A hobby builder who enters indoor robot contests needs a radio-controlled wheeled combat robot with a powered wedge at the front. It must drive under an opponent, lift it or pry it up, and push it away. It will often be thrown over, so it must drive and lift just as well upside down. It runs on a smooth indoor floor and takes hits from other machines.

The organisers require that all power can be cut from outside with the covers on, and that the robot stops if its radio signal fails. The builder already owns the radio receiver, which the robot must carry and feed: 60 x 37 x 21 mm, 5 V.

The maker is a small metalworking shop. One person builds the robot, and there is no money for moulds or press tools.

| Target or limit | Value |
|---|---|
| Yearly volume | 1 |
| Length x width x height with the wedge level, to fit its crate | 550 x 400 x 100 mm at most |
| Mass | 11 kg at most |
| Top speed | 3 m/s at least |
| Clearance under rigid parts behind the wedge, either way up | 10 mm at least |
| Wedge width | 270 mm at least |
| Travel of the wedge's lip, either way up | from the floor to 130 mm at least |
| Time for that travel, unloaded | 0.5 s at most |
| Prying force at the middle of the lip, in short bursts; the nose may rest on the floor | 445 N |
| Load carried on the lip, standing on all wheels | 4 kg |
| Bout on one charge | 3 minutes |

---

**Prying and carrying are different loads**

A robot of about 9 kg can't hold 445 N out in front; it tips onto its nose. So 445 N is a prying force, and it sizes the lift drive and the structure. The 4 kg carried load sizes the balance, and puts the heavy battery at the rear.

With a lip 112 mm from its hinge, prying takes 445 x 0.112 = 50 N m. Driving is lighter: at a tyre friction of 1, all wheels slip at 9.1 x 9.81 x 0.0444 = 4 N m in total.

**A body thinner than its wheels**

To work either way up, the frame, wheels and wedge are laid out symmetrically about the axle height. A self-righting arm would add a mechanism and lose time. Instead the tyres stand higher than both covers.

The body is 63.8 mm thick over the covers. A 75 mm wheel would leave under 6 mm on each side, so I take 88.9 mm castor wheels, with rubber treads on polypropylene. The hinge sits at axle height too, so the wedge has the same stroke both ways.

**Four gearmotors through the rails**

Two motors with chains to the second wheels would save mass, but each would need 2 N m at wheel slip. An 18 V cordless-drill gearmotor is rated at 1.4 N m and stalls at 11. One for each wheel needs about 1 N m on average, and a broken gearbox costs one wheel instead of a side. At 800 rpm the wheels give 800 x π x 0.0889 / 60 = 3.7 m/s.

The motors lie across the frame, nose outward. Each reaches 93 mm in from its rail; with 228.6 mm between the rails, 42 mm stays free between the tails for the lift chain. Each gearbox nose sits in a milled aluminium seat that passes through both walls of the rail, and two M3 screws draw seat and housing together. Knurled brass hubs are pressed into the wheels and screw onto the spindles. Each wheel hangs on the gearbox's single bronze bush. An outer bearing would widen the robot, so I left it out. Wear there stays open: the bush's life must be worked out, and if it is too short, the crate leaves 25 mm a side for that bearing.

**50 N m at the hinge**

A fifth gearmotor drives the wedge. With the wheels' 24:1 gearing and 4.8:1 of chain at 95% it would stall at 51 N m on a full battery, which leaves nothing for voltage sag. A 9-tooth pinion makes it 36:1 and 16.8 N m, or 77 N m at the wedge. At 445 N it draws about 41 A of the 48 A that the sagging battery can give.

One chain stage of 4.8:1 from a 10-tooth sprocket needs 48 teeth. Its pitch radius of 48.5 mm is more than the axle height, so it would dig into the floor. Two stages fit: 10:24, then 13:26. The wedge turns at 111 rpm.

The 24-tooth sprocket's chain reaches 27.3 mm from the axis, while the frame tube reaches only 19. The covers are therefore folded into humps 10 mm high.

**A slipping sprocket protects the chain**

A blow on the wedge, or running it into its stops, could load the chains far beyond the prying force. The 24-tooth sprocket is therefore a plate between two friction linings, squeezed by a disc spring with 2,620 N. It slips at 28.5 N m, which is 54 N m at the wedge, or 484 N at the lip. The long chain then pulls 28.5 / 0.01327 = 2.15 kN, against 4.8 kN breaking load for heavy 25H chain. That suits short bouts, not endless running.

The countershaft overhangs its two needle bearings at both ends. The inner one sees about 5.2 kN at slip, against 6.4 kN static. That is a factor of 1.2, where drawn cup bearings should have about 3, so larger bearings must be drawn before release; a wider spacing helps, but isn't enough alone, as the long chain's 2.15 kN remains. A third needle bearing, beside the motor sprocket, relieves the gearmotor's own bush of much of the short chain's pull.

**Tension and the way back to the rails**

The countershaft and the lift gearbox share an aluminium carriage, which slides 2 mm each way in a lengthwise tube, the bearer. A jack screw tensions the long chain, and an eccentric cartridge the short one. A band holds the motor's tail to the middle member over a rubber saddle, with packers to fill the gap.

The middle member reaches only from the right rail to the bearer, which leaves the left bay to the speed controllers. Alone it would carry 2.15 kN at 114 mm from the rail, or 246 N m: about 290 MPa, which leaves little of S355's 355 MPa for shocks. So the 0.91 mm equipment pan has a flange welded to the bearer and takes the pull to both rails.

**The wedge**

Two 1.52 mm steel skins meet at the lip and lie on a 31.75 mm hinge tube. Cheeks close the sides. The wedge is 304.8 mm wide in front and narrows to 222 mm between the rails. It swings 97.5 degrees each way from level, until its heels meet the rails. It turns in bronze bushes on two bolts screwed through the rail noses.

**Processes for a single robot**

With no moulds or press tools, the frame is S355 tube, 19.05 x 38.1 x 1.2 mm, sawn, milled and TIG welded in a flat jig. Sheet parts are laser-cut with simple bends. Bearing bores and threads that must line up are finished after welding. Covers are bare 5052 aluminium, 3.04 mm on top and 2.66 mm below, screwed into rivet nuts. Round parts are turned; the motor sprocket and countershaft are also hardened and ground.

**Power that can be cut from outside**

Fifteen sub-C NiMH cells give 18 V and 3 Ah. The plus lead runs through a master switch behind the right rail, which a 4 mm hexagon key turns through a guide in that rail. Behind it, each of three controllers (left pair, lift, right pair) has a self-resetting breaker, so one stalled drive leaves the others and the radio alive. A small regulator board feeds the receiver its 5 V. Controllers and receiver both have a failsafe.

The switch's two nuts stand 3 mm apart, and a loose metal part across them would bypass it. So a turned acetal cap is screwed over each stud and its nut, and heat-shrink covers the neck of each ring terminal. Under the caps' edges the rings' rims are also 3 mm apart, and a thin part could still reach them from the side. So before the caps go on, a bead of neutral-cure silicone is laid round the rims and the studs' collars below them.

Heavy leads cross on the middle member. A tie holds the front right motor's leads under the bearer, away from the chains.

**Building and reaching it**

1. Weld and paint frame and wedge.
2. Slide in the carriage; fit cartridge, countershaft and lift gearmotor.
3. Hang the wedge, then fit the switch and the wheel drives.
4. Close and tension the chains; pack the saddle and close its band.
5. Fit electrics and battery, then strips, covers and wheels.

Eight screws free the lid and the aerial post. The lift gearmotor comes out only after the master switch.

**Check against the brief**

- **Size:** met, 478 x 350 x 89 mm.
- **Mass:** met. The design mass is 9.1 kg; adding up the parts gives about 9.55 kg, to be weighed.
- **Speed:** met, 3.7 m/s unloaded; at 3 m/s each motor still has 11.2 x (1 - 3 / 3.7) = 2 N m for rolling drag.
- **Clearance:** met, 12.7 mm upright and 11.4 mm inverted, under the aerial post. The soft aerial loop has under 3 mm and may rub; it must be laid lower, because a worn-through aerial would stop the robot.
- **Wedge width:** met, 304.8 mm.
- **Lip travel:** met, floor to 156 mm, both ways up.
- **Lift time:** the whole stroke, from the floor to 156 mm, is 113 degrees and takes 0.17 s at full speed; the start adds to that, to be timed.
- **Prying force:** by the sums the drive gives it until the 15 A breaker opens, within about 3 s. But the limiter slips only 9% above it, at a nominal lining friction of 0.35, so its slip torque must be measured and the nut set to suit. The structure misses it as estimated. With the force on one point of the lip, a skin may yield at its chain slot from about 220 N and the pan from about 290 N. Each extra millimetre on both skins adds 0.5 kg at the nose, so I keep them thin. Before release they must get doublers welded beside the slot, on their inner faces to clear the front member, and the pan thicker sheet, so that nothing yields at the 484 N where the limiter slips. The model has neither yet, because their sizes still have to be worked out. A 1.52 mm doubler must end 7 mm short of the skin's weld on the hinge tube, which leaves the slot's sides single there. A thicker pan draws more of the chain's pull to itself, and it can only grow upward: its screw heads clear the floor by 0.25 mm. Above, the battery's tie is already within 0.2 mm of the main leads, so these must be laid anew. I will load the wedge in steps before relying on it.
- **Carried load:** met by estimate. With the centre of mass 93 mm behind the front axle, 9.1 x 93 / 179.5 = 4.7 kg. Hard braking will tip it sooner.
- **Bout:** pushing at wheel slip throughout takes 4 x 6 A x 0.05 h = 1.2 Ah of 3 Ah, which leaves the rest for lifting; to be tested.
- **Power cut and failsafe:** provided, to be tested with the wheels in the air. The switch's studs are live, one of them even when it is off, and are capped.
- **Hits and throws:** not shown. The limiter guards only the lift drive; rails, rail noses and the wheels' overhung spindles still have to be worked out for a blow and a fall, and strengthened where they would yield.
- **Volume of one:** met, with no moulds or press tools.

design.py (build123d, millimetres) builds the pieces and their assembly, and ends with product, the parts list, where each made piece names the folder of its shop programs. Its other words: bodies: what moves as one, the first standing still; joins: how the copies of a body hold; joints: a tree, each at 0 in the pose drawn; stops: copies that meet at the end of a range; couples: gears, screws, belts and cables; rolls: how it runs on the floor; cables: drawn only; order: each copy with the way it comes from, and how far; show: about six seconds of the product at work; along: threaded on before the wire is fixed; in_place: wound, tied or threaded where it sits; yearly: how many are made in a year; spec: the ratings, loads, sizes and flows of such a product; drives: what moves each axis; tools: tool points with their payload; unit: two parts of one bought reducer or screw. Part 1 of 3:

FILE: design.py
"""Four-wheeled combat robot with a chain-lifted wedge. The wedge points to -x, and x = 0 is the front axle."""
import math

from build123d import *


# ---- Axes
WHEEL_D = 88.9
AXLE_Z = WHEEL_D / 2  # height of all five output axes
WHEELBASE = 254
HINGE_X = -67.5
WEDGE_UP = 3
WEDGE_DOWN = -23  # with its lip on the floor

TUBE_W, TUBE_H, TUBE_R = 19.05, 38.1, 1.6
WALL = 1.2
RAIL_IN = 114.3  # from the centre line to a rail's inner face
RAIL_Y, RAIL_OUT = RAIL_IN + TUBE_W / 2, RAIL_IN + TUBE_W
FRAME_TOP, FRAME_BOTTOM = AXLE_Z + TUBE_H / 2, AXLE_Z - TUBE_H / 2
FRONT_X, TAIL_X = -49, 295  # the outer faces of the front and rear members
FRONT_MEMBER_X, REAR_MEMBER_X = FRONT_X + TUBE_W / 2, TAIL_X - TUBE_W / 2
MIDDLE_X = 120.65
MIDDLE_FRONT, MIDDLE_REAR = MIDDLE_X - TUBE_W / 2, MIDDLE_X + TUBE_W / 2
BEARER_Y, BEARER_FRONT = -24.6, 21.5
MIDDLE_L = RAIL_IN - BEARER_Y - TUBE_W / 2
BEARER_L = MIDDLE_REAR - BEARER_FRONT
CAP_T = 1.21
RAIL_L = TAIL_X - CAP_T - HINGE_X  # from the hinge axis
NOSE_CAP_W, NOSE_CAP_SPAN = TUBE_W - 2 * WALL - 0.2, 136
SLEEVE_D, SLEEVE_HOLE, SLEEVE_L, SLEEVE_CHAMFER = 15.875, 16, TUBE_W, 0.3
SPROCKET_NOTCH_W, SPROCKET_NOTCH_DEEP = 6.35, 4
CHAIN_RELIEF_W, CHAIN_RELIEF_L, CHAIN_RELIEF_DEEP = 9, 8, 0.6  # on the front member's rear edges
KEY_X, VENT_HOLE = 53.5, 5  # hole in each rail: a weld vent on the left, the way to the master switch on the right
SWITCH_HOLE, ACCESS_HOLE = 13, 9
GUIDE_D, GUIDE_HOLE, GUIDE_PLAY, GUIDE_L, GUIDE_BORE, GUIDE_MOUTH = 12.7, 11, 0.1, 14.5, 4.8, 9  # leads a 4 mm hexagon key across the right rail
SPINDLE_HOLE = 12.7
UNF_D, UNF_PITCH, UNF_DRILL = 9.525, 25.4 / 24, 8.5  # 3/8-24 UNF, the thread of a drill chuck
LEAD_IN, BORE_LEAD_IN = 0.8, 0.5  # chamfers on spigots and in seats
EDGE_BREAK = 0.3  # chamfer on the cut edges of the wedge's skins; on lid, floor and side strips it is milled too, but not drawn
M3_CLEAR, M4_CLEAR, M5_CLEAR, M6_CLEAR = 3.4, 4.5, 5.5, 6.6
M3_SUNK = 6.8  # countersink for ISO 10642

# ---- Covers
LID_T = 3.04  # 1/8 inch, in the nearest stock gauge
FLOOR_T = 2.66
LID_X, LID_L, LID_W = (FRONT_X + TAIL_X) / 2, TAIL_X - FRONT_X, 234
LID_FOOT, LID_RISE, LID_SLOPE, LID_BEND_R = 150.5, 10, 22.5, 4  # the hump starts LID_FOOT from the middle
LID_CREST = LID_FOOT - LID_RISE / math.tan(math.radians(LID_SLOPE))
LID_SCREW_X = 164  # each way from the middle
FRONT_SCREWS_Y, REAR_SCREWS_Y = (-63.5, -16.5, 16.5, 63.5), (-63.5, 0, 63.5)
CHAIN_SLOT_W, CHAIN_SLOT_RISE = 14, 17  # its width, and how far it runs up the slope
AERIAL_SLOT_W, AERIAL_SLOT_L = 3.6, 18
AERIAL_X = LID_X + (LID_FOOT + LID_CREST) / 2
POST_Y, POST_D, POST_H, POST_BORE, POST_FLOOR = -92, 12.7, 11, 8, 3
PROP_D, PROPS_X, PROP_Y = 12.7, (36, 90), -21.5  # between each cover and the bearer: they keep the covers off chains and loom
STRIP_T, STRIP_BEND_R = 1.52, 1.52
STRIP_W = TUBE_W - 0.2
STRIP_H = LID_RISE - 0.1
STRIP_WALL_HALF = 140  # half the length of the upstand, whose ends follow the lid's slopes
STRIP_END_H = (LID_FOOT - STRIP_WALL_HALF) * math.tan(math.radians(LID_SLOPE)) - 0.2
STRIP_CREST = STRIP_WALL_HALF - (STRIP_H - STRIP_END_H) / math.tan(math.radians(LID_SLOPE))
RIVET_X, RIVET_Y, RIVET_HOLE = (-162, 0, 162), 125.3, 4.1
RIVET_NUT_HOLE, RIVET_NUT_HEAD, RIVET_NUT_COLLAR = 6, 7, 8
RIVET_D, RIVET_HEAD, RIVET_CROWN, RIVET_BULB, RIVET_MANDREL = 4, 8.4, 1.7, 5.8, 2.45

# ---- Wedge
WEDGE_W, WEDGE_NECK_W = 304.8, 222
WEDGE_L = 112  # from the hinge axis to the lip
HINGE_TUBE_D, HINGE_TUBE_WALL = 31.75, 1.6
SKIN_T = 1.52
SKIN_ANGLE = math.degrees(math.asin(HINGE_TUBE_D / 2 / WEDGE_L))  # each skin lies on the tube
SKIN_L = WEDGE_L * math.cos(math.radians(SKIN_ANGLE))
WING_L = 92
HEEL = Vector(SKIN_L - WING_L, HINGE_TUBE_D / 2 + SKIN_T)  # a wing's rear edge from the hinge axis, along and across the skin
WEDGE_SWING = round(180 + SKIN_ANGLE - math.degrees(math.asin(TUBE_H / 2 / HEEL.length) + math.atan2(HEEL.Y, HEEL.X)), 1)  # each way from level, until the heels meet the rails
SKIN_SLOT_W, SKIN_SLOT_L = 13, 34
LIP_LAND, LIP_BEVEL, LIP_CORNER_R = 0.5, 20, 3
CHEEK_START = 6  # from the lip; the weld fills the rest
PLUG_FLANGE, PLUG_SPIGOT, PLUG_D = 2, 10, HINGE_TUBE_D - 2 * HINGE_TUBE_WALL - 0.15
PLUG_FLANGE_D = HINGE_TUBE_D - 0.5
HINGE_TUBE_L = WEDGE_NECK_W - 2 * PLUG_FLANGE
BUSH_BORE, BUSH_D, BUSH_L, BUSH_FLANGE_D, BUSH_FLANGE_T = 8, 12, 12, 16, 2
BUSH_PRESS = 0.04  # a sintered bush is s7 outside
SHIM_D, SHIM_OUTER, SHIM_T = 8, 14, 1  # DIN 988; its thickness is chosen for 0.3 of end play a side once frame and wedge are welded
PIVOT_AF, PIVOT_HEAD, JAM_NUT_T, PIVOT_WASHER_T = 14.287, 6, 5.8, 1.6
PIVOT_RELIEF, PIVOT_RELIEF_D = 2, 8.2
PIVOT_THREAD_L, PIVOT_PIN_L, PIVOT_PIN_D = 26, 15, 7.92  # the thread ends inside the sleeve, so that it can't clamp the wedge
PIVOT_SEAT_Y = RAIL_OUT + PIVOT_WASHER_T + JAM_NUT_T + 0.75  # the underside of the bolt's head

# ---- Drill gearmotor, along z from the housing's shoulder toward the spindle's tip
HOUSING_D, HOUSING_L, HOUSING_WALL = 41, 28.5, 4.5
EAR_R, EAR_D, EAR_L = 21.5, 5.5, 10
NOSE_D, NOSE_FLATS, NOSE_R, NOSE_L = 27, 22, 4, TUBE_W - WALL
NOSE_PLAY, NOSE_SCREW_X = 0.1, 10.5
SEAT_WALL, SEAT_FLOOR, SEAT_FLANGE, SEAT_PLAY = 2, 3, 2, 0.1  # the cup that carries a wheel gearbox's nose in both walls of a rail
SEAT_GROW, SEAT_L = NOSE_PLAY + 2 * SEAT_WALL, NOSE_L + SEAT_FLOOR  # how much wider and how long it is
SPINDLE_D, SPINDLE_SHOULDER, SPINDLE_THREAD_L = 12, 22.2, 12.5
SPINDLE_TIP = SPINDLE_SHOULDER + SPINDLE_THREAD_L
SPINDLE_BUSH_D, SPINDLE_BUSH_END = 16, 16.2
CLUTCH_R, CLUTCH_HOLE, CLUTCH_THREAD = 16.5, 4.2, 5  # eight ball holes, every other one tapped M5
MOTOR_FACE, CAN_D, CAN_L, CAN_WALL = -32, 36, 57, 1.1
MOTOR_TAIL = MOTOR_FACE - CAN_L
FLUX_RING_D, FLUX_RING_L = 38.5, 37
DIMPLE_Z, DIMPLE_D, DIMPLE_DEEP = -50, 2.5, 0.6  # they stake the flux ring to the can
VENT_Z, VENT_W, VENT_L = -76, 4, 14
MOTOR_SHAFT, MOTOR_BOSS, MOTOR_SCREWS = 3.175, 13, 25  # the face of a 550 motor
TAB_X, TAB_L = 13, 4
MODULE, PRESSURE_ANGLE, BACKLASH = 0.7, 25, 0.12
RING_TEETH, RING_D = 45, 36.5
PINION_TEETH, SUN_TEETH = 15, 9  # 4:1, then 6:1; the lift's gearbox has 6:1 twice
INPUT_PLANET_TEETH, OUTPUT_PLANET_TEETH = (RING_TEETH - PINION_TEETH) // 2, (RING_TEETH - SUN_TEETH) // 2
INPUT_RATIO, OUTPUT_RATIO = 1 + RING_TEETH / PINION_TEETH, 1 + RING_TEETH / SUN_TEETH
INPUT_ORBIT, OUTPUT_ORBIT = MODULE * (PINION_TEETH + INPUT_PLANET_TEETH) / 2, MODULE * (SUN_TEETH + OUTPUT_PLANET_TEETH) / 2
CARRIER_D, PLANET_PIN, PLANET_W = 27.5, 3, 6.2
RING_FACE, OUTPUT_CARRIER_Z, INPUT_CARRIER_Z, CARRIER_T = -6, -10, -21.2, 4.7
PLATE_FACE = INPUT_CARRIER_Z - PLANET_W - 0.3  # what the first planets run on
GEARMOTOR_RPM, GEARMOTOR_RATED, GEARMOTOR_PEAK = 800, 1.4, 11.2  # at a wheel's spindle on 18 V, N m
LIFT_GEARING = OUTPUT_RATIO / INPUT_RATIO  # how much lower the lift's gearmotor is geared

# ---- Wheels, along z from the spindle's shoulder
WHEEL_W, WHEEL_HUB_L, WHEEL_BORE = 31.75, 34.9, 15.875
WHEEL_RIM_D, WHEEL_BOSS_D, WHEEL_DISH = 56, 28, 5
WHEEL_LIP, WHEEL_STEP, WHEEL_LAND_D = 1.5, 0.8, 22  # the raised rings at the rim and round the bore
TREAD_CROWN, TREAD_SHOULDER_R, TREAD_SEAM = 2.2, 5, 0.25
HUB_FLANGE_D, HUB_FLANGE_T, HUB_D = 22, 2.5, WHEEL_BORE + 0.075
HUB_CAP_D, HUB_CAP_T, HUB_CAP_EDGE = 19, 1.2, 0.4
HUB_CAP_SPIGOT_D, HUB_CAP_SPIGOT = WHEEL_BORE - 0.075, 3
HUB_L = HUB_FLANGE_T + WHEEL_HUB_L - HUB_CAP_SPIGOT
HUB_THREAD_L, HUB_DRILL_L = 15, 19
HUB_RECESS_D, HUB_CAP_FLOOR = 10.5, 1.5

# ---- Lift: ANSI 25H chain (4.8 kN), 10:24 and 13:26, 4.8:1 in all
PITCH, ROLLER_D, TOOTH_W = 6.35, 3.3, 2.8
LINK_H, LINK_INSIDE, LINK_PLATE, LINK_PIN_D, LINK_PIN_L = 6.02, 3.18, 1, 2.31, 8.9
MOTOR_TEETH, COUNTER_BIG_TEETH, SHORT_LINKS = 10, 24, 30
COUNTER_SMALL_TEETH, WEDGE_TEETH, LONG_LINKS = 13, 26, 56
SHORT_CHAIN_Y, LIFT_Y = -49, -12.35  # the short chain's middle, and the lift gearbox's shoulder
CHAIN_EFFICIENCY = 0.95
NEEDLE_BORE, NEEDLE_OD, NEEDLE_L, NEEDLE_NEEDLE, NEEDLE_N, NEEDLE_WALL = 12, 16, 10, 1.5, 22, 0.5
NEEDLE_SEAT, NEEDLE_SUNK, NEEDLE_LEAD_IN = NEEDLE_OD - 0.02, 0.3, 0.3  # N7
CARTRIDGE_SEAT, CARTRIDGE_PLAY, CARTRIDGE_HEAD_D, CARTRIDGE_L, CARTRIDGE_HEAD_L = 23, 0.03, 25, 27.7, 6.95
ECCENTRIC, ECCENTRIC_ANGLE = 1.2, 120  # the cartridge's seat from the countershaft, ahead of it and above: turned on, it draws the short chain 1.8 tighter
TOMMY_D, TOMMY_DEEP, TOMMY_Z = 3, 4, 2.7  # hole for the pin that turns the cartridge
JOURNAL_D, COUNTER_BORE, CROSS_PIN, CROSS_PIN_Z = NEEDLE_BORE - 0.01, 12, 4, 5.5  # the journals are h6
COUNTER_CHAMFER, COUNTER_BORE_CHAMFER, WEDGE_SPROCKET_BORE = 0.6, 0.4, HINGE_TUBE_D + 0.15
SMALL_HUB_D, WEDGE_HUB_D, WEDGE_HUB_L, HUB_EDGE = 19, 35.5, 4.5, 0.4
SMALL_PIN_L, SPROCKET_WASHER_T = 18, 1.6
CARRIAGE_W, CARRIAGE_PLAY, CARRIAGE_FRONT, CARRIAGE_REAR = 15.7, 1, 30, 126  # 0.95 narrower and 1 lower than the tube's bore, for its seam and the welds
CARRIAGE_TOP, CARRIAGE_EDGE = TUBE_H / 2 - WALL, 0.8
BOSS_L, BOSS_H, BOSS_Y = 32, 22, -43.8  # on the carriage, round the motor sprocket's bearing
CARRIAGE_TRAVEL = 2  # each way, for the long chain's tension
CLAMP_X, CLAMP_DEEP, SET_SCREW_L = 66, 12, 6
JACK_PLATE_T, JACK_DEEP = 4.76, 15  # the long chain pulls 2.2 kN when the limiter slips
BAND_Y, BAND_W, BAND_T, BAND_WORM_ANGLE = 49, 12.7, 0.6, -65
SADDLE_W, SADDLE_H = 12, 20
PACKER_T, PACKERS, PACKER_W, PACKER_EAR = 0.76, 3, 20, 4  # behind the saddle: as many as fill the gap once the chains are tight

# ---- Torque limiter: a disc spring squeezes the big sprocket between two linings; it slips at the wedge's stops and under blows
LINING_D, LINING_T, LINING_FRICTION = 40, 1.5, 0.35
LIMITER_D, LIMITER_PLAY, LIMITER_FLANGE, LIMITER_FLATS, LIMITER_FLATS_L = 20, 0.2, 3, 16, 9
LIMITER_PITCH, LIMITER_THREAD_L, LIMITER_NUT_AF, LIMITER_NUT_T = 1.5, 6, 24, 3.5
PRESSURE_PLATE_T, BIG_SPROCKET_BORE = 2.28, 20.1
DISC_SPRING_BORE, DISC_SPRING_T, DISC_SPRING_FREE, DISC_SPRING_TRAVEL, DISC_SPRING_FORCE = 20.4, 1.5, 2.65, 0.86, 2620  # DIN 2093 B 40
DISC_SPRING_FITTED = DISC_SPRING_FREE - DISC_SPRING_TRAVEL
SLIP_TORQUE = 2 * LINING_FRICTION * DISC_SPRING_FORCE * (LINING_D ** 3 - LIMITER_D ** 3) / (LINING_D ** 2 - LIMITER_D ** 2) / 3000  # 28.5 N m


def pitch_radius(teeth):
    return PITCH / 2 / math.sin(math.pi / teeth)


def tip_radius(teeth):
    return PITCH * (0.6 + 1 / math.tan(math.pi / teeth)) / 2


def centre_distance(teeth_1, teeth_2, links):
    """The distance between two sprockets at which a chain of so many links is taut."""
    distance = links * PITCH / 2
    for _ in range(30):
        lean = math.asin((pitch_radius(teeth_1) - pitch_radius(teeth_2)) / distance)
        distance = PITCH * (links - (teeth_1 + teeth_2) / 2 - (teeth_1 - teeth_2) * lean / math.pi) / 2 / math.cos(lean)
    return distance


LONG_CHAIN, SHORT_CHAIN = (COUNTER_SMALL_TEETH, WEDGE_TEETH, LONG_LINKS), (COUNTER_BIG_TEETH, MOTOR_TEETH, SHORT_LINKS)
LIFT_RATIO = COUNTER_BIG_TEETH / MOTOR_TEETH * WEDGE_TEETH / COUNTER_SMALL_TEETH
COUNTER_X = HINGE_X + centre_distance(*LONG_CHAIN)
LIFT_X = COUNTER_X + centre_distance(*SHORT_CHAIN)
END_PLAY = 0.2
CARTRIDGE_Y = BEARER_Y + CARRIAGE_W / 2 + CARTRIDGE_HEAD_L  # its right end
SMALL_HUB_END = -CARTRIDGE_Y - END_PLAY  # each hub's end, from its chain's middle
MOTOR_HUB_END = LIFT_Y - SPINDLE_SHOULDER - SHORT_CHAIN_Y
JOURNAL_L = TOOTH_W / 2 - CARTRIDGE_Y + CARTRIDGE_L + END_PLAY  # along the countershaft, from its right end
FLANGE_Z = TOOTH_W - SHORT_CHAIN_Y + LINING_T
COUNTER_L = FLANGE_Z + LIMITER_FLANGE
SADDLE_BACK = MIDDLE_FRONT - PACKERS * PACKER_T

# ---- Pan and electrics
PAN_T, PAN_Z, PAN_BEND_R, PAN_FLANGE_H = 0.91, 17.3, 1.5, 15
PAN_FRONT, PAN_STEP_X, PAN_REAR, PAN_STEP_Y = 23, 131, 231, -55
BRACE_FRONT, BRACE_REAR, BRACE_Y, BRACE_RELIEF = 72, 123, BEARER_Y - TUBE_W / 2, 3  # the pan's flange on the bearer
PAN_TOP, PAN_ROOM = PAN_Z + PAN_T, 111.8  # its flat reaches PAN_ROOM each way
MAT_T, MAT_R = 1.5, 3
DECK_Z = PAN_TOP + MAT_T
ESC_X, ESC_L, ESC_W = (57, 127, 197), 68.6, 55.9  # speed controllers: left pair, lift, right pair
ESC_Y = ESC_W / 2 - PAN_ROOM
ESC_BASE_H, ESC_LOGIC_W, ESC_LOGIC_H, ESC_SCREW_X, ESC_SCREW_Y = 7.5, 12, 26, 27.5, 19
ESC_POSTS = ((-17.5, 19), (-6, 10))  # y and height of the plus and the minus terminal at each end
ESC_SOCKET = (12, -22)
FAN_S, FAN_T, FAN_Z, FAN_Y, FAN_HUB, FAN_SCREWS = 40, 10, 33, 7.9, 21, 32
BATTERY_L, BATTERY_W, BATTERY_H, BATTERY_R = 95, 113, 45, 12  # its 15 sub-C cells, 23 x 43 and 60 g each, stand in four rows inside the foam
BATTERY_X, BATTERY_Y = 179.5, 55
BATTERY_FRONT, BATTERY_REAR, BATTERY_LEFT = BATTERY_X - BATTERY_L / 2, BATTERY_X + BATTERY_L / 2, BATTERY_Y - BATTERY_W / 2
OUTLET_Y, OUTLET_PITCH = 101.5, 8  # where its leads leave the wrap
FENCE_H, FENCE_RETURN, FENCE_BEND_R = 30, 25, 2  # along the battery's left side and round its rear corner
BATTERY_TIE_Y, TIE_W, TIE_T = 69, 4.8, 1.3
LOOM_TIES_Y, LOOM_TIE_W, LOOM_TIE_T = (-8, 29, 75), 2.5, 1
LEAD_TIE_X, LEADS_Y = 27, (-29.4, -32.2)  # the front right motor's leads under the bearer
RECEIVER_L, RECEIVER_W, RECEIVER_H, RECEIVER_X, RECEIVER_Y = 60, 21, 37, 181, -15.5
RECEIVER_SOCKETS_X, RECEIVER_SOCKET_Z = (157.4, 160.8, 164.2, 167.6), DECK_Z + 32
SERVO_PLUG, SERVO_PLUG_OUT, SERVO_PLUG_GRIP = (2.6, 7.8, 14), 2.5, 0.04  # three poles at 2.54 pitch
TIE_SLOT = (2.5, 6)
BOARD_L, BOARD_W, BOARD_T, BOARD_R, BOARD_X, BOARD_Y = 46, 22, 1.6, 1.5, 198, -44.5
BOARD_HOLES, BOARD_HOLE, STANDOFF_L, STANDOFF_AF = ((-19, -7), (19, 7)), 3.2, 10, 5.5
BOARD_INLET, BOARD_OUTLET = ((-17.3, 5.35), (-17.3, 1.85)), ((-6, -7), (-10.2, -7))  # plus and minus of the terminal block and the 5 V lead
BOARD_Z = PAN_TOP + STANDOFF_L
SWITCH_SCREW_X, SWITCH_LEG, SWITCH_FLANGE_T, SWITCH_FACE, SWITCH_D, KEY_STUB = 20, 14, 6, 28.3, 34, 4
STUD_Z, STUD_D, STUD_L, LUG_ANGLE = 9, 8, 14, 25
STUD_NUT_T, STUD_CAP_D, STUD_CAP_BORE, STUD_CAP_SKIRT = 6.8, 17.6, 15.4, 6.6  # the caps stand 0.4 apart, and 0.2 off the ring terminals
STUD_CAP_THREAD, STUD_CAP_DRILL, STUD_CAP_L = 7, 9.5, 11
BLOCK_X, BLOCK_Y, BLOCK_SIZE, BLOCK_SCREWS = 129, -45.5, (42, 18, 20), ((-14, -4), (16, -4))  # the fuse block
WAYS_X, WAY_Y, WAY_LEAD_Y = (127, 133, 139, 145), -47.5, -39.3  # lift, left drive, right drive, regulator
BLADE_SIZE, BLADE_PITCH, BLADE_GRIP = (0.8, 2.8, 7.5), 8.1, 0.04  # MINI blades, ISO 8820-9
FUSE_SIZE, BREAKER_SIZE = (3.8, 10.9, 8.8), (4.1, 12.5, 19)
PLUG_L, PLUG_T, PLUG_PITCH = 38, 10, 10  # the battery plug, a mated EC5 pair
PLUG_X, PLUG_Y = (FLUX_RING_D + PLUG_T) / 2, 61  # strapped behind the front right motor
LUG_T, LUG_AXIS, LUG_SLEEVE_D, LUG_SLEEVE_L = 1, 2.8, 6.7, 13.5
SMALL_LUG, BIG_LUG = (4.3, 9.5, 8.3), (8.4, 15, 13.7)  # hole, ring, distance to the sleeve
BULLET_D, BULLET_L = 5.5, 30
BRANCH_SIZE = (11, 18, 5.4)  # the soldered three-way joint of the minus lead
MAIN_WIRE, BRANCH_WIRE, MOTOR_WIRE, THIN_WIRE, AERIAL_SLEEVE = 4, 3.2, 2.6, 1.4, 2.8  # 10, 12, 14 and 22 AWG

UP, DOWN = (Align.CENTER, Align.CENTER, Align.MIN), (Align.CENTER, Align.CENTER, Align.MAX)


# ---- Shapes that several pieces share

def polar(radius, degrees):
    return radius * math.cos(math.radians(degrees)), radius * math.sin(math.radians(degrees))


def half_section(*points):
    """A closed outline of (radius, z), to be revolved about z."""
    with BuildSketch(Plane.XZ) as section:
        Polygon(*points, align=None)
    return section.sketch


def tube_section(x):
    with BuildSketch(Plane.YZ.offset(x)) as section:
        RectangleRounded(TUBE_W, TUBE_H, TUBE_R)
        RectangleRounded(TUBE_W - 2 * WALL, TUBE_H - 2 * WALL, TUBE_R - WALL, mode=Mode.SUBTRACT)
    return section.sketch


def nose_outline(play=0.0):
    """The gearbox's nose: a round with two flats, which keeps the housing from turning."""
    with BuildSketch() as outline:
        Circle((NOSE_D + play) / 2)
        Rectangle(2 * NOSE_D, NOSE_FLATS + play, mode=Mode.INTERSECT)
        fillet([v for v in outline.vertices() if abs(v.Y) > 1], NOSE_R + play / 2)
    return outline.sketch


def top_and_bottom(places):
    """Places on a tube's top and bottom faces, with z pointing out of each."""
    return [Location((x, y, side * TUBE_H / 2), (90 - 90 * side, 0, 0)) for x, y in places for side in (1, -1)]


def gear_outline(teeth, internal=False):
    """Stub involute teeth, one of them on +x; for a ring, the room inside its teeth."""
    pitch = MODULE * teeth / 2
    base = pitch * math.cos(math.radians(PRESSURE_ANGLE))
    tip, root = (pitch + 1.1 * MODULE, pitch - 0.7 * MODULE) if internal else (pitch + 0.8 * MODULE, pitch - 1.1 * MODULE)
    involute = lambda r: math.sqrt(max(r / base, 1) ** 2 - 1) - math.acos(min(base / r, 1))
    half = lambda r: math.degrees((math.pi * MODULE + (BACKLASH if internal else -BACKLASH)) / 4 / pitch + involute(pitch) - involute(r))
    flank = (root, pitch, tip)
    with BuildSketch() as outline:
        with BuildLine():
            for k in range(teeth):
                middle = 360 * k / teeth
                rise, fall = ([polar(r, middle + side * half(r)) for r in flank] for side in (-1, 1))
                ThreePointArc(*rise)
                Line(rise[2], fall[2])
                ThreePointArc(*fall[::-1])
                Line(fall[0], polar(root, middle + 360 / teeth - half(root)))
        make_face()
    return outline.sketch


def tooth_gap(teeth):
    """A sprocket's gap on +x, to ISO 606: the radii of the seat and the flank, and for its +y side
    the flank's centre, the point where seat and flank meet, and the flank's end on the tips' circle."""
    seat, flank = 0.505 * ROLLER_D + 0.04, 0.12 * ROLLER_D * (teeth + 2)
    way = Vector(*polar(1, 110 + 45 / teeth))
    meet, centre = (Vector(pitch_radius(teeth), 0) + way * reach for reach in (seat, seat + flank))
    tip = tip_radius(teeth)
    turn = math.atan2(centre.Y, centre.X) - math.acos((centre.length ** 2 + tip ** 2 - flank ** 2) / (2 * centre.length * tip))
    return seat, flank, centre, meet, Vector(*polar(tip, math.degrees(turn)))


def sprocket_outline(teeth):
    seat, flank, _, meet, end = tooth_gap(teeth)
    step = 360 / teeth
    with BuildSketch() as outline:
        with BuildLine():
            for k in range(teeth):
                turned = lambda p, side=1, more=0: Vector(p.X, side * p.Y).rotate(Axis.Z, step * (k + more))
                RadiusArc(turned(end, -1), turned(meet, -1), -flank)
                RadiusArc(turned(meet, -1), turned(meet), seat)
                RadiusArc(turned(meet), turned(end), -flank)
                RadiusArc(turned(end), turned(end, -1, 1), -tip_radius(teeth))
        make_face()
    return outline.sketch


def sprocket_section(teeth, hub_d=0.0, hub_end=0.0):
    """(radius, z) round a sprocket's blank, from the axis on its plain face to the axis at the end of its hub, if it has one."""
    tip, side, hub = tip_radius(teeth), TOOTH_W / 2, hub_d / 2
    plate = [(0, -side), (tip - 2, -side), (tip, 0.5 - side), (tip, side - 0.5), (tip - 2, side), (hub, side)]
    return plate + ([(hub, hub_end - HUB_EDGE), (hub - HUB_EDGE, hub_end), (0, hub_end)] if hub_d else [])


def sprocket_body(teeth, hub_d=0.0, hub_end=0.0):
    with BuildPart() as body:
        revolve(half_section(*sprocket_section(teeth, hub_d, hub_end)), Axis.Z)
        extrude(sprocket_outline(teeth), TOOTH_W + hub_end, both=True, mode=Mode.INTERSECT)
    return body.part


def chain_layout(teeth_1, teeth_2, links):
    """The place of each link, clockwise from a pin on top of sprocket 1, and the angle of a gap of sprocket 2, which lies toward +x."""
    r1, r2, distance = pitch_radius(teeth_1), pitch_radius(teeth_2), centre_distance(teeth_1, teeth_2, links)
    lean = math.degrees(math.asin((r1 - r2) / distance))
    run, wrap = distance * math.cos(math.radians(lean)) / PITCH, teeth_2 * (0.5 - lean / 180)  # in pitches
    first, far, pins = -lean * teeth_1 / 360, Vector(distance, 0), []
    for k in range(links):
        s = (first + k) % links
        if s < run:
            pins.append(Vector(*polar(r1, 90 - lean)) + Vector(*polar(s * PITCH, -lean)))
        elif s < run + wrap:
            pins.append(far + Vector(*polar(r2, 90 - lean - (s - run) * 360 / teeth_2)))
        elif s < 2 * run + wrap:
            pins.append(far + Vector(*polar(r2, lean - 90)) - Vector(*polar((s - run - wrap) * PITCH, lean)))
        else:
            pins.append(Vector(*polar(r1, lean - 90 - (s - 2 * run - wrap) * 360 / teeth_1)))
    places = [Location((p + q) / 2, (0, 0, math.degrees(math.atan2(q.Y - p.Y, q.X - p.X)))) for p, q in zip(pins, pins[1:] + pins[:1])]
    return places, 90 - lean - (first - run) * 360 / teeth_2


def strap(corners, thickness):
    """The section of a band drawn tight round these corners of (x, z)."""
    with BuildSketch(Plane.XZ) as band:
        inside = Polygon(*corners, align=None)
        offset(amount=thickness)
        add(inside, mode=Mode.SUBTRACT)
    return band.sketch


# ---- Frame

def rail_rivets(inner):
    return top_and_bottom([(LID_X + x - HINGE_X, inner * (RAIL_Y - RIVET_Y)) for x in RIVET_X])


FRONT_NUTS = top_and_bottom([(y, FRONT_MEMBER_X - LID_X + LID_SCREW_X) for y in FRONT_SCREWS_Y])
REAR_NUTS = top_and_bottom([(y, REAR_MEMBER_X - LID_X - LID_SCREW_X) for y in (*REAR_SCREWS_Y, POST_Y)])[:-1]  # the aerial post's is on top only
MIDDLE_VENT = Location((MIDDLE_L / 2, 0, -TUBE_H / 2), (180, 0, 0))


def rail_body(inner, outer_hole):
    """A side rail along x from the hinge axis; inner is the side (+1 or -1 in y) that faces the motors."""
    with BuildPart() as rail:
        extrude(tube_section(-TUBE_H / 2), RAIL_L + TUBE_H / 2)
        with BuildSketch(Plane.XZ):  # the round nose
            Circle(TUBE_H / 2)
            Rectangle(RAIL_L, TUBE_H, align=(Align.MIN, Align.CENTER))
        extrude(amount=TUBE_W, both=True, mode=Mode.INTERSECT)
        with BuildSketch(Plane.XZ):  # the pivot's sleeve and the gearboxes' seats
            Circle(SLEEVE_HOLE / 2)
            with Locations(*[(x - HINGE_X, 0) for x in (0, WHEELBASE)]):
                add(nose_outline(SEAT_GROW + SEAT_PLAY))
        extrude(amount=TUBE_W, both=True, mode=Mode.SUBTRACT)
        with BuildSketch(Plane.XZ):  # outer wall
            with Locations((KEY_X - HINGE_X, 0)):
                Circle(outer_hole / 2)
        extrude(amount=inner * TUBE_W, mode=Mode.SUBTRACT)
        with Locations(*rail_rivets(inner)):
            Hole(RIVET_HOLE / 2, 2 * WALL)
    return rail.part


def make_left_rail():
    return rail_body(1, VENT_HOLE)


def make_right_rail():
    with BuildPart() as rail:
        add(rail_body(-1, GUIDE_HOLE))
        with BuildSketch(Plane.XZ):  # inner wall: the master switch
            with Locations((KEY_X - HINGE_X, 0)):
                Circle(SWITCH_HOLE / 2)
                with GridLocations(2 * SWITCH_SCREW_X, 0, 2, 1):
                    Circle(M4_CLEAR / 2)
        extrude(amount=TUBE_W, mode=Mode.SUBTRACT)
        with BuildSketch(Plane.XZ):  # outer wall: a driver's way to its screws
            with Locations((KEY_X - HINGE_X, 0)):
                with GridLocations(2 * SWITCH_SCREW_X, 0, 2, 1):
                    Circle(ACCESS_HOLE / 2)
        extrude(amount=-TUBE_W, mode=Mode.SUBTRACT)
    return rail.part


def make_front_member():
    """Along x, with its front at +y."""
    with BuildPart() as member:
        extrude(tube_section(-RAIL_IN), 2 * RAIL_IN)
        with Locations(*FRONT_NUTS):
            CounterSinkHole(RIVET_NUT_HOLE / 2, RIVET_NUT_HEAD / 2, 2 * WALL, 90)
        with Locations((0, TUBE_W / 2, 0)):  # the wedge sprocket's teeth pass here
            Box(SPROCKET_NOTCH_W, 2 * SPROCKET_NOTCH_DEEP, TUBE_H, mode=Mode.SUBTRACT)
        with BuildSketch(Plane.XZ.offset(TUBE_W / 2)):  # the long chain passes here, 0.8 clear
            with GridLocations(0, TUBE_H + SPROCKET_NOTCH_W - 2 * CHAIN_RELIEF_DEEP, 1, 2):
                SlotCenterToCenter(CHAIN_RELIEF_W, SPROCKET_NOTCH_W)
        extrude(amount=-CHAIN_RELIEF_L, mode=Mode.SUBTRACT)
    return member.part


def make_rear_member():
    with BuildPart() as member:
        extrude(tube_section(-RAIL_IN), 2 * RAIL_IN)
        with Locations(*REAR_NUTS):
            CounterSinkHole(RIVET_NUT_HOLE / 2, RIVET_NUT_HEAD / 2, 2 * WALL, 90)
    return member.part


def make_middle_member():
    with BuildPart() as member:
        extrude(tube_section(0), MIDDLE_L)
        with Locations(MIDDLE_VENT):
            Hole(RIVET_HOLE / 2, 2 * WALL)
    return member.part


SEAT_X, SEAT_Z = polar(ECCENTRIC, ECCENTRIC_ANGLE)  # the cartridge's seat, from the countershaft
CARTRIDGE_WINDOW = (CARTRIDGE_HEAD_D + 1 + 2 * CARRIAGE_TRAVEL, CARTRIDGE_HEAD_D + 1)  # the bearer's windows
NOSE_WINDOW, NOSE_WINDOW_R = (NOSE_D + 1 + 2 * CARRIAGE_TRAVEL, NOSE_FLATS + 1), 6
BOSS_SLOT_FRONT, BOSS_SLOT_H = LIFT_X - BOSS_L / 2 - CARRIAGE_TRAVEL - 0.5, BOSS_H + 1
SET_SCREWS = [(COUNTER_X + SEAT_X, SEAT_Z - (CARTRIDGE_SEAT - CARTRIDGE_PLAY) / 2), (LIFT_X, -NOSE_FLATS / 2)]  # x, and the tip's height over the axes: cartridge, gearbox


def make_bearer():
    with BuildPart() as bearer:
        extrude(tube_section(0), BEARER_L)
        with BuildSketch(Plane.XZ):
            with Locations((COUNTER_X + SEAT_X - BEARER_FRONT, SEAT_Z)):
                SlotOverall(*CARTRIDGE_WINDOW)
        extrude(amount=TUBE_W, both=True, mode=Mode.SUBTRACT)
        with BuildSketch(Plane.XZ):  # right wall: the gearbox's nose
            with Locations((LIFT_X - BEARER_FRONT, 0)):
                RectangleRounded(*NOSE_WINDOW, NOSE_WINDOW_R)
        extrude(amount=-TUBE_W, mode=Mode.SUBTRACT)
        with BuildSketch(Plane.XZ):  # left wall: the carriage's boss slides in from the rear
            with Locations((BEARER_L, 0)):
                SlotOverall(2 * (MIDDLE_REAR - BOSS_SLOT_FRONT), BOSS_SLOT_H)
        extrude(amount=TUBE_W, mode=Mode.SUBTRACT)
        for places, side in (([CLAMP_X], 1), ([x for x, _ in SET_SCREWS], -1)):  # slots for the clamp bolt above, and the set screws below
            with BuildSketch():
                with Locations(*[(x - BEARER_FRONT, 0) for x in places]):
                    SlotCenterToCenter(2 * CARRIAGE_TRAVEL, M5_CLEAR)
            extrude(amount=side * TUBE_H, mode=Mode.SUBTRACT)
    return bearer.part


def make_nose_cap():
    with BuildPart() as cap:
        with BuildSketch(Plane.XZ):
            Circle(TUBE_H / 2)
            Circle(TUBE_H / 2 - CAP_T, mode=Mode.SUBTRACT)
            Polygon((0, 0), *[polar(TUBE_H, 180 + k * NOSE_CAP_SPAN / 2) for k in (-1, 0, 1)], align=None, mode=Mode.INTERSECT)
        extrude(amount=NOSE_CAP_W / 2, both=True)
    return cap.part


def make_end_cap():
    with BuildPart() as cap:
        with BuildSketch():
            RectangleRounded(TUBE_H, TUBE_W, TUBE_R)
        extrude(amount=CAP_T)
    return cap.part


def make_pivot_sleeve():
    with BuildPart() as sleeve:
        Cylinder(SLEEVE_D / 2, SLEEVE_L, align=DOWN)
        chamfer(sleeve.edges().filter_by(GeomType.CIRCLE), SLEEVE_CHAMFER)
        Hole(UNF_D / 2)
    return sleeve.part


def make_key_guide():
    """Welded into the right rail's outer wall, flush with it at z = 0."""
    with BuildPart() as guide:
        Cylinder((GUIDE_HOLE - GUIDE_PLAY) / 2, GUIDE_L, align=DOWN)
        with Locations((0, 0, -WALL)):
            Cylinder(GUIDE_D / 2, GUIDE_L - WALL, align=DOWN)
        chamfer(guide.edges().sort_by(Axis.Z)[-1], SLEEVE_CHAMFER)
        CounterSinkHole(GUIDE_BORE / 2, GUIDE_MOUTH / 2, counter_sink_angle=90)
    return guide.part


def pan_outline(half, brace):
    """half and brace: the y to which the flanges on the rails and the one on the bearer reach."""
    root = BRACE_Y - BRACE_RELIEF
    with BuildSketch() as outline:
        Polygon((PAN_FRONT, -half), (PAN_REAR, -half), (PAN_REAR, half), (PAN_STEP_X, half), (PAN_STEP_X, root), (BRACE_REAR, root),
                (BRACE_REAR, brace), (BRACE_FRONT, brace), (BRACE_FRONT, PAN_STEP_Y), (PAN_FRONT, PAN_STEP_Y), align=None)
        with Locations(((BRACE_REAR + PAN_STEP_X) / 2, root)):  # the relief ends round
            Circle((PAN_STEP_X - BRACE_REAR) / 2, mode=Mode.SUBTRACT)
    return outline.sketch


ESC_SCREWS = [(x + side * ESC_SCREW_X, ESC_Y + ESC_SCREW_Y) for x in ESC_X for side in (-1, 1)]
BLOCK_HOLES = [(BLOCK_X + x, BLOCK_Y + y) for x, y in BLOCK_SCREWS]
STANDOFFS = [(BOARD_X + x, BOARD_Y + y) for x, y in BOARD_HOLES]
TIE_SLOTS = [(RECEIVER_X + side * (RECEIVER_L + TIE_T) / 2, RECEIVER_Y) for side in (-1, 1)]


def pan_holes():
    with BuildSketch() as holes:
        with Locations(*ESC_SCREWS, *BLOCK_HOLES, *STANDOFFS):
            Circle(M3_CLEAR / 2)
        with Locations(*TIE_SLOTS):
            Rectangle(*TIE_SLOT)
    return holes.sketch


def pan_channel(x, right):
    """The section of a sheet that is folded up at the left rail and at y = right."""
    with BuildSketch(Plane.YZ.offset(x)) as channel:
        for inset, mode in ((0, Mode.ADD), (PAN_T, Mode.SUBTRACT)):
            with Locations(((right - RAIL_IN) / 2, PAN_FLANGE_H)):
                RectangleRounded(right + RAIL_IN - 2 * inset, 2 * (PAN_FLANGE_H - inset), PAN_BEND_R + PAN_T - inset, mode=mode)
    return channel.sketch


def make_pan():
    """Carries the electrics, and takes the long chain's pull from the bearer to both rails."""
    with BuildPart() as pan:
        extrude(pan_channel(PAN_FRONT, BRACE_Y), PAN_STEP_X - PAN_FRONT)
        extrude(pan_channel(PAN_STEP_X, RAIL_IN), PAN_REAR - PAN_STEP_X)
        extrude(pan_outline(RAIL_OUT, BEARER_Y), PAN_FLANGE_H, dir=(0, 0, 1), mode=Mode.INTERSECT)
        extrude(pan_holes(), PAN_T, mode=Mode.SUBTRACT)
    return pan.part


def make_battery_fence():
    """Stands on the pan, from the middle member along the battery's left side and round its rear corner."""
    with BuildPart() as fence:
        with BuildSketch() as plan:
            for grow, mode in ((CAP_T, Mode.ADD), (0, Mode.SUBTRACT)):
                with Locations((MIDDLE_REAR, BATTERY_LEFT + FENCE_RETURN)):
                    RectangleRounded(2 * (BATTERY_REAR - MIDDLE_REAR + grow), 2 * (FENCE_RETURN + grow), FENCE_BEND_R + grow, mode=mode)
            with Locations((MIDDLE_REAR, BATTERY_LEFT + FENCE_RETURN)):
                Rectangle(2 * BATTERY_L, BATTERY_W, align=(Align.MIN, Align.MAX), mode=Mode.INTERSECT)
        extrude(plan.sketch, FENCE_H)
    return fence.part


def rubber_pad(length, width):
    with BuildPart() as pad:
        with BuildSketch():
            RectangleRounded(length, width, MAT_R)
        extrude(amount=MAT_T)
    return pad.part


def make_mat():
    """Under the battery."""
    return rubber_pad(BATTERY_L - 1, BATTERY_W - 1)


def make_receiver_pad():
    """Under the receiver."""
    return rubber_pad(RECEIVER_L - 1, RECEIVER_W)


# ---- Covers

COVER_SCREWS = [(-LID_SCREW_X, y) for y in FRONT_SCREWS_Y] + [(LID_SCREW_X, y) for y in REAR_SCREWS_Y]


def cover_plate(thickness):
    shift = thickness * math.tan(math.radians(LID_SLOPE / 2))
    under = [(LID_L / 2, 0), (LID_FOOT, 0), (LID_CREST, LID_RISE)]
    over = [(LID_CREST + shift, LID_RISE + thickness), (LID_FOOT + shift, thickness), (LID_L / 2, thickness)]
    with BuildPart() as cover:
        with BuildSketch(Plane.XZ) as section:
            Polygon(*[(-x, z) for x, z in under], *under[::-1], *over[::-1], *[(-x, z) for x, z in over], align=None)
            for corner, radius in ((under[1], LID_BEND_R + thickness), (under[2], LID_BEND_R), (over[0], LID_BEND_R + thickness), (over[1], LID_BEND_R)):
                fillet([v for v in section.vertices() if math.dist((abs(v.X), v.Y), corner) < 0.01], radius)
        extrude(amount=LID_W / 2, both=True)
        with BuildSketch():
            with Locations(*COVER_SCREWS):
                Circle(M4_CLEAR / 2)
            with Locations((-LID_FOOT, 0)):
                Rectangle(LID_L, CHAIN_SLOT_W, align=(Align.MAX, Align.CENTER))
        extrude(amount=LID_RISE + thickness, mode=Mode.SUBTRACT)
        with BuildSketch(Location((-LID_FOOT, 0, 0), (0, -LID_SLOPE, 0))):  # the chain's slot ends on the slope
            SlotOverall(2 * CHAIN_SLOT_RISE, CHAIN_SLOT_W)
        extrude(amount=2 * thickness, both=True, mode=Mode.SUBTRACT)
    return cover.part


def make_floor():
    """Folded like the lid, and turned over under the frame."""
    return cover_plate(FLOOR_T)


def make_lid():
    with BuildPart() as lid:
        add(cover_plate(LID_T))
        with Locations((LID_SCREW_X, POST_Y, LID_T)):
            Hole(M4_CLEAR / 2)
        with BuildSketch(Location((AERIAL_X - LID_X, 0, LID_RISE / 2), (0, LID_SLOPE, 0))):
            SlotOverall(AERIAL_SLOT_L, AERIAL_SLOT_W, rotation=90)
        extrude(amount=2 * LID_T, both=True, mode=Mode.SUBTRACT)
    return lid.part


def make_side_strip():
    """Lies on a rail, with its outer edge on y = 0 and its upstand toward +y, under the lid's edge."""
    outside = STRIP_BEND_R + STRIP_T
    with BuildPart() as strip:
        with BuildSketch(Plane.YZ) as section:
            Polygon((0, 0), (STRIP_W, 0), (STRIP_W, STRIP_H), (STRIP_W - STRIP_T, STRIP_H), (STRIP_W - STRIP_T, STRIP_T), (0, STRIP_T), align=None)
            for corner, radius in (((STRIP_W, 0), outside), ((STRIP_W - STRIP_T, STRIP_T), STRIP_BEND_R)):
                fillet(section.vertices().sort_by_distance(corner)[0], radius)
        extrude(amount=STRIP_WALL_HALF, both=True)
        with BuildSketch(Plane.XZ):
            slope = [(STRIP_WALL_HALF, 0), (STRIP_WALL_HALF, STRIP_END_H), (STRIP_CREST, STRIP_H)]
            Polygon(*slope, *[(-x, z) for x, z in slope[::-1]], align=None)
        extrude(amount=-STRIP_W, mode=Mode.INTERSECT)
        Box(LID_L, STRIP_W - outside, STRIP_T, align=(Align.CENTER, Align.MIN, Align.MIN))
        with Locations(*[(x, RAIL_OUT - RIVET_Y, STRIP_T) for x in RIVET_X]):
            Hole(RIVET_HOLE / 2)
    return strip.part


def make_cover_prop():
    """Glued to a cover at z = 0."""
    with BuildPart() as prop:
        Cylinder(PROP_D / 2, LID_RISE, align=UP)
        chamfer(prop.edges().sort_by(Axis.Z)[-1], LEAD_IN)
    return prop.part


def make_aerial_post():
    with BuildPart() as post:
        Cylinder(POST_D / 2, POST_H, align=UP)
        chamfer(post.edges().sort_by(Axis.Z)[-1], LEAD_IN)
        with Locations((0, 0, POST_H)):
            CounterBoreHole(M4_CLEAR / 2, POST_BORE / 2, POST_H - POST_FLOOR)
    return post.part


# ---- Wedge

SKIN_SIDE = [(0, WEDGE_W / 2), (WING_L, WEDGE_W / 2), (WING_L, WEDGE_NECK_W / 2), (SKIN_L, WEDGE_NECK_W / 2)]  # wing, heel and neck


def skin_outline():
    with BuildSketch() as outline:
        Polygon(*[(x, -y) for x, y in SKIN_SIDE], *SKIN_SIDE[::-1], align=None)
        fillet(outline.vertices().group_by(Axis.X)[0], LIP_CORNER_R)
        with Locations((SKIN_L, 0)):
            SlotOverall(2 * SKIN_SLOT_L, SKIN_SLOT_W, mode=Mode.SUBTRACT)
    return outline.sketch


def make_wedge_skin():
    """Flat, with the lip on x = 0 and its inner face on z = 0."""
    with BuildPart() as skin:
        extrude(skin_outline(), SKIN_T)
        inner, _, outer = skin.edges().filter_by(lambda edge: abs(edge.center().Y) > SKIN_SLOT_W).group_by(Axis.Z)
        # inside, the edges that are welded to the cheeks and the tube stay square; so does the slot, which the chain fills
        chamfer(outer + [edge for edge in inner if WING_L - 1 < edge.center().X < SKIN_L - 1], EDGE_BREAK)
        with BuildSketch(Plane.XZ):  # the lip, ground before welding; that it is dressed again after is left out
            Polygon((0, LIP_LAND), ((SKIN_T - LIP_LAND) / math.tan(math.radians(LIP_BEVEL)), SKIN_T), (0, SKIN_T), align=None)
        extrude(amount=WEDGE_W / 2, both=True, mode=Mode.SUBTRACT)
    return skin.part


CHEEK = [polar(CHEEK_START, -SKIN_ANGLE), polar(WING_L, -SKIN_ANGLE), polar(WING_L, SKIN_ANGLE), polar(CHEEK_START, SKIN_ANGLE)]


def make_wedge_cheek():
    with BuildPart() as cheek:
        with BuildSketch():
            Polygon(*CHEEK, align=None)
        extrude(amount=SKIN_T)
    return cheek.part


def make_hinge_tube():
    with BuildPart() as tube:
        with BuildSketch():
            Circle(HINGE_TUBE_D / 2)
            Circle(HINGE_TUBE_D / 2 - HINGE_TUBE_WALL, mode=Mode.SUBTRACT)
        extrude(amount=HINGE_TUBE_L / 2, both=True)
    return tube.part


def make_hinge_plug():
    """Its outer face is z = 0."""
    with BuildPart() as plug:
        Cylinder(PLUG_FLANGE_D / 2, PLUG_FLANGE, align=DOWN)
        Cylinder(PLUG_D / 2, PLUG_FLANGE + PLUG_SPIGOT, align=DOWN)
        chamfer(plug.edges().sort_by(Axis.Z)[0], LEAD_IN)
        CounterSinkHole(BUSH_D / 2, BUSH_D / 2 + BORE_LEAD_IN, counter_sink_angle=90)
    return plug.part


def make_wedge_sprocket():
    with BuildPart() as sprocket:
        add(sprocket_body(WEDGE_TEETH, WEDGE_HUB_D, TOOTH_W / 2 + WEDGE_HUB_L))
        Hole(WEDGE_SPROCKET_BORE / 2)
    return sprocket.part


def hexagon(across_flats, height, both_ends=True):
    """A hexagon on z = 0, with its corners turned off at 30 degrees."""
    flat, corner = across_flats / 2, across_flats * 0.58
    drop = (corner - flat) * math.tan(math.radians(30))
    with BuildPart() as prism:
        revolve(half_section((0, 0), *([(flat, 0), (corner, drop)] if both_ends else [(corner, 0)]), (corner, height - drop), (flat, height), (0, height)), Axis.Z)
        with BuildSketch():
            RegularPolygon(flat + 0.005, 6, major_radius=False)
        extrude(amount=height, mode=Mode.INTERSECT)
    return prism.part


def make_pivot_bolt():
    """Screws through a rail's nose; the wedge turns on its plain end."""
    thread, pin, tip = UNF_D / 2, PIVOT_PIN_D / 2, -PIVOT_THREAD_L - PIVOT_PIN_L
    with BuildPart() as bolt:
        add(hexagon(PIVOT_AF, PIVOT_HEAD, both_ends=False))
        revolve(half_section((0, tip), (pin - LEAD_IN, tip), (pin, tip + LEAD_IN), (pin, -PIVOT_THREAD_L), (thread, thread - pin - PIVOT_THREAD_L), (thread, -PIVOT_RELIEF),
                             (PIVOT_RELIEF_D / 2, -PIVOT_RELIEF), (PIVOT_RELIEF_D / 2, 0), (0, 0)), Axis.Z)
    return bolt.part


# ---- Lift drive

CARRIAGE_BOTTOM = CARRIAGE_PLAY - CARRIAGE_TOP

NOSE_POCKET = BEARER_Y + CARRIAGE_W / 2 - LIFT_Y + NOSE_L  # its depth
BOSS_RISE = BEARER_Y - CARRIAGE_W / 2 - BOSS_Y
CARRIAGE_TAPS = [(Location((CLAMP_X - COUNTER_X, 0, CARRIAGE_TOP)), 5, 0.8, CLAMP_DEEP),  # place, thread, pitch, depth
                 (Location((CARRIAGE_REAR - COUNTER_X, 0, 0), (0, 90, 0)), 6, 1, JACK_DEEP),
                 *[(Location((x - COUNTER_X, 0, CARRIAGE_BOTTOM), (180, 0, 0)), 5, 0.8, SET_SCREW_L + 3) for x, _ in SET_SCREWS]]


def make_carriage():
    """Slides in the bearer, along x from the countershaft's axis."""
    lift = LIFT_X - COUNTER_X
    with BuildPart() as carriage:
        with Locations((CARRIAGE_FRONT - COUNTER_X, 0, CARRIAGE_TOP)):
            Box(CARRIAGE_REAR - CARRIAGE_FRONT, CARRIAGE_W, CARRIAGE_TOP - CARRIAGE_BOTTOM, align=(Align.MIN, Align.CENTER, Align.MAX))
        chamfer(carriage.edges().filter_by(Axis.X), CARRIAGE_EDGE)
        with BuildSketch(Plane.XZ.offset(CARRIAGE_W / 2)):
            with Locations((lift, 0)):
                SlotOverall(BOSS_L, BOSS_H)
        extrude(amount=BOSS_RISE)
        with Locations(*[Location((SEAT_X, side * CARRIAGE_W / 2, SEAT_Z), (-90 * side, 0, 0)) for side in (-1, 1)]):
            CounterSinkHole(CARTRIDGE_SEAT / 2, CARTRIDGE_SEAT / 2 + BORE_LEAD_IN, counter_sink_angle=90)
        with BuildSketch(Plane.XZ.offset(-CARRIAGE_W / 2)):
            with Locations((lift, 0)):
                add(nose_outline(NOSE_PLAY))
        extrude(amount=NOSE_POCKET, mode=Mode.SUBTRACT)
        with Locations(Location((lift, BOSS_Y - BEARER_Y, 0), (90, 0, 0))):
            CounterSinkHole(NEEDLE_SEAT / 2, NEEDLE_SEAT / 2 + NEEDLE_LEAD_IN, NEEDLE_L, 90)
            Hole(SPINDLE_HOLE / 2)
        for place, size, pitch, deep in CARRIAGE_TAPS:
            with Locations(place):
                Cylinder(size / 2, deep, align=DOWN, mode=Mode.SUBTRACT)
                Cylinder((size - pitch) / 2, deep + 3 * pitch, align=DOWN, mode=Mode.SUBTRACT)
    return carriage.part


CARTRIDGE_MOUTHS = [Location((-ECCENTRIC, 0, 0), (180, 0, 0)), Location((-ECCENTRIC, 0, CARTRIDGE_L))]
TOMMY_HOLE = Location((CARTRIDGE_HEAD_D / 2, 0, TOMMY_Z), (0, 90, 0))


def make_bearing_cartridge():
    """Slides through the carriage up to its head, whose end is z = 0. Its bore is eccentric: turned, it sets the short chain's slack."""
    with BuildPart() as cartridge:
        Cylinder(CARTRIDGE_HEAD_D / 2, CARTRIDGE_HEAD_L, align=UP)
        Cylinder((CARTRIDGE_SEAT - CARTRIDGE_PLAY) / 2, CARTRIDGE_L, align=UP)
        chamfer([cartridge.edges().sort_by(Axis.Z)[k] for k in (0, -1)], BORE_LEAD_IN)
        with Locations(*CARTRIDGE_MOUTHS):
            CounterSinkHole(NEEDLE_SEAT / 2, NEEDLE_SEAT / 2 + NEEDLE_LEAD_IN, counter_sink_angle=90)
        with Locations(TOMMY_HOLE):
            Hole(TOMMY_D / 2, TOMMY_DEEP)
    return cartridge.part


def make_jack_plate():
    """Bears on the bearer's open end, under the tension screw."""
    with BuildPart() as plate:
        with BuildSketch():
            RectangleRounded(TUBE_H, TUBE_W, TUBE_R)
            Circle(M6_CLEAR / 2, mode=Mode.SUBTRACT)
        extrude(amount=JACK_PLATE_T)
    return plate.part


COUNTER_PIN_Z = TOOTH_W / 2 + CROSS_PIN_Z


def make_countershaft():
    """A hardened and ground journal, on which the needles run; then the limiter's hub, with its thread, flats and flange."""
    journal, hub, flange = JOURNAL_D / 2, LIMITER_D / 2, LINING_D / 2
    with BuildPart() as shaft:
        revolve(half_section((0, 0), (journal - COUNTER_CHAMFER, 0), (journal, COUNTER_CHAMFER), (journal, JOURNAL_L), (hub - LEAD_IN, JOURNAL_L), (hub, JOURNAL_L + LEAD_IN), (hub, FLANGE_Z),
                             (flange, FLANGE_Z), (flange, COUNTER_L - COUNTER_CHAMFER), (flange - COUNTER_CHAMFER, COUNTER_L), (0, COUNTER_L)), Axis.Z)
        with Locations((0, 0, JOURNAL_L)), GridLocations(0, LIMITER_FLATS + hub, 1, 2):
            Box(LIMITER_D, hub, LIMITER_FLATS_L, align=UP, mode=Mode.SUBTRACT)
        with Locations(Location((0, 0, COUNTER_PIN_Z), (0, 90, 0))):
            Hole(CROSS_PIN / 2)
    return shaft.part


def make_pressure_plate():
    """Keyed to the countershaft's flats, so that a slipping sprocket can't turn the nut."""
    with BuildPart() as plate:
        with BuildSketch(mode=Mode.PRIVATE) as hole:
            Circle((LIMITER_D + LIMITER_PLAY) / 2)
            Rectangle(LINING_D, LIMITER_FLATS + LIMITER_PLAY, mode=Mode.INTERSECT)
        with BuildSketch():
            Circle(LINING_D / 2)
            add(hole.sketch, mode=Mode.SUBTRACT)
        extrude(amount=PRESSURE_PLATE_T)
    return plate.part


def make_small_counter_sprocket():
    with BuildPart() as sprocket:
        add(sprocket_body(COUNTER_SMALL_TEETH, SMALL_HUB_D, SMALL_HUB_END))
        with Locations((0, 0, SMALL_HUB_END)):
            CounterSinkHole(COUNTER_BORE / 2, COUNTER_BORE / 2 + COUNTER_BORE_CHAMFER, counter_sink_angle=90)
        with Locations(Location((0, 0, CROSS_PIN_Z), (0, 90, 0))):
            Hole(CROSS_PIN / 2)
    return sprocket.part


def make_big_counter_sprocket():
    """A plate, which drives the limiter's linings by its faces."""
    with BuildPart() as sprocket:
        add(sprocket_body(COUNTER_BIG_TEETH))
        Hole(BIG_SPROCKET_BORE / 2)
    return sprocket.part


def make_motor_sprocket():
    """Tapped right through for the drill spindle, 3/8-24 UNF; its hardened hub runs in a needle bearing, which takes the chain's pull."""
    with BuildPart() as sprocket:
        add(sprocket_body(MOTOR_TEETH, JOURNAL_D, MOTOR_HUB_END))
        Hole(UNF_D / 2)
    return sprocket.part


def chain_link(inner):
    plate_z = LINK_INSIDE / 2 + (0 if inner else LINK_PLATE + 0.05)
    with BuildPart() as link:
        with BuildSketch(Plane.XY.offset(plate_z), Plane.XY.offset(-plate_z - LINK_PLATE)):
            SlotCenterToCenter(PITCH, LINK_H)
        extrude(amount=LINK_PLATE)
        with GridLocations(PITCH, 0, 2, 1):
            if inner:
                Cylinder(ROLLER_D / 2, LINK_INSIDE)
                Hole(LINK_PIN_D / 2 + 0.04)
            else:
                Cylinder(LINK_PIN_D / 2, LINK_PIN_L)
    return link.part.solid()


def roller_chain(chain):
    """Its connecting link is drawn like the others."""
    links = chain_link(False), chain_link(True)
    return Part(Compound([links[k % 2].moved(place) for k, place in enumerate(chain_layout(*chain)[0])]).wrapped)


def make_long_chain():
    return roller_chain(LONG_CHAIN)


def make_short_chain():
    return roller_chain(SHORT_CHAIN)


def make_saddle():
    """Rubber, glued to the lift motor, whose axis is z."""
    with BuildPart() as saddle:
        with BuildSketch():
            Rectangle(SADDLE_BACK - LIFT_X, SADDLE_H, align=(Align.MIN, Align.CENTER))
            Circle(FLUX_RING_D / 2, mode=Mode.SUBTRACT)
        extrude(amount=SADDLE_W)
    return saddle.part


def make_saddle_packer():
    """Lies on the middle member's front, inside the band; its two ears straddle the band's lower run."""
    with BuildPart() as packer:
        with BuildSketch():
            Rectangle(PACKER_W, TUBE_H)
            with Locations((0, -TUBE_H / 2)):
                Rectangle(PACKER_W, PACKER_EAR, align=(Align.CENTER, Align.MAX))
                Rectangle(BAND_W + 0.5, PACKER_EAR, align=(Align.CENTER, Align.MAX), mode=Mode.SUBTRACT)
        extrude(amount=PACKER_T)
    return packer.part


def make_clamp_band():
    """Round the lift motor, whose axis is y, and the middle member."""
    can, rear = FLUX_RING_D / 2, MIDDLE_REAR - LIFT_X
    with BuildPart() as band:
        with BuildSketch(Plane.XZ):
            for grow, mode in ((BAND_T, Mode.ADD), (0, Mode.SUBTRACT)):
                with BuildSketch(mode=Mode.PRIVATE) as loop:
                    Circle(can + grow)
                    Polygon((0, -can - grow), (rear + grow, -TUBE_H / 2 - grow), (rear + grow, TUBE_H / 2 + grow), (0, can + grow), align=None)
                add(loop.sketch, mode=mode)
        extrude(amount=BAND_W / 2, both=True)
    return band.part


def make_clamp_worm():
    """The housing and screw, on the band at z = 0."""
    with BuildPart() as worm:
        Box(13, BAND_W + 1, 2.7, align=UP)
        with Locations(Location((0, 0, 4.3), (0, 90, 0))):
            Cylinder(4.2, 13)
            with Locations((0, 0, 6.5)):
                add(hexagon(7, 4.5))
    return worm.part


# ---- Wheels

def make_gearbox_seat():
    """Goes through a rail from outside, and takes a gearbox's nose from z = 0; the nose screws draw housing and flange against the rail."""
    with BuildPart() as seat:
        extrude(nose_outline(SEAT_GROW), TUBE_W)
        with BuildSketch(Plane.XY.offset(TUBE_W)):
            add(nose_outline(SEAT_GROW + 2 * SEAT_FLANGE))
        extrude(amount=SEAT_L - TUBE_W)
        extrude(nose_outline(NOSE_PLAY), NOSE_L, mode=Mode.SUBTRACT)
        chamfer(seat.faces().sort_by(Axis.Z)[0].edges(), NEEDLE_LEAD_IN)
        with Locations((0, 0, SEAT_L)):
            Hole(SPINDLE_HOLE / 2)
            with GridLocations(2 * NOSE_SCREW_X, 0, 2, 1):
                CounterSinkHole(M3_CLEAR / 2, M3_SUNK / 2, SEAT_FLOOR, 90)
    return seat.part
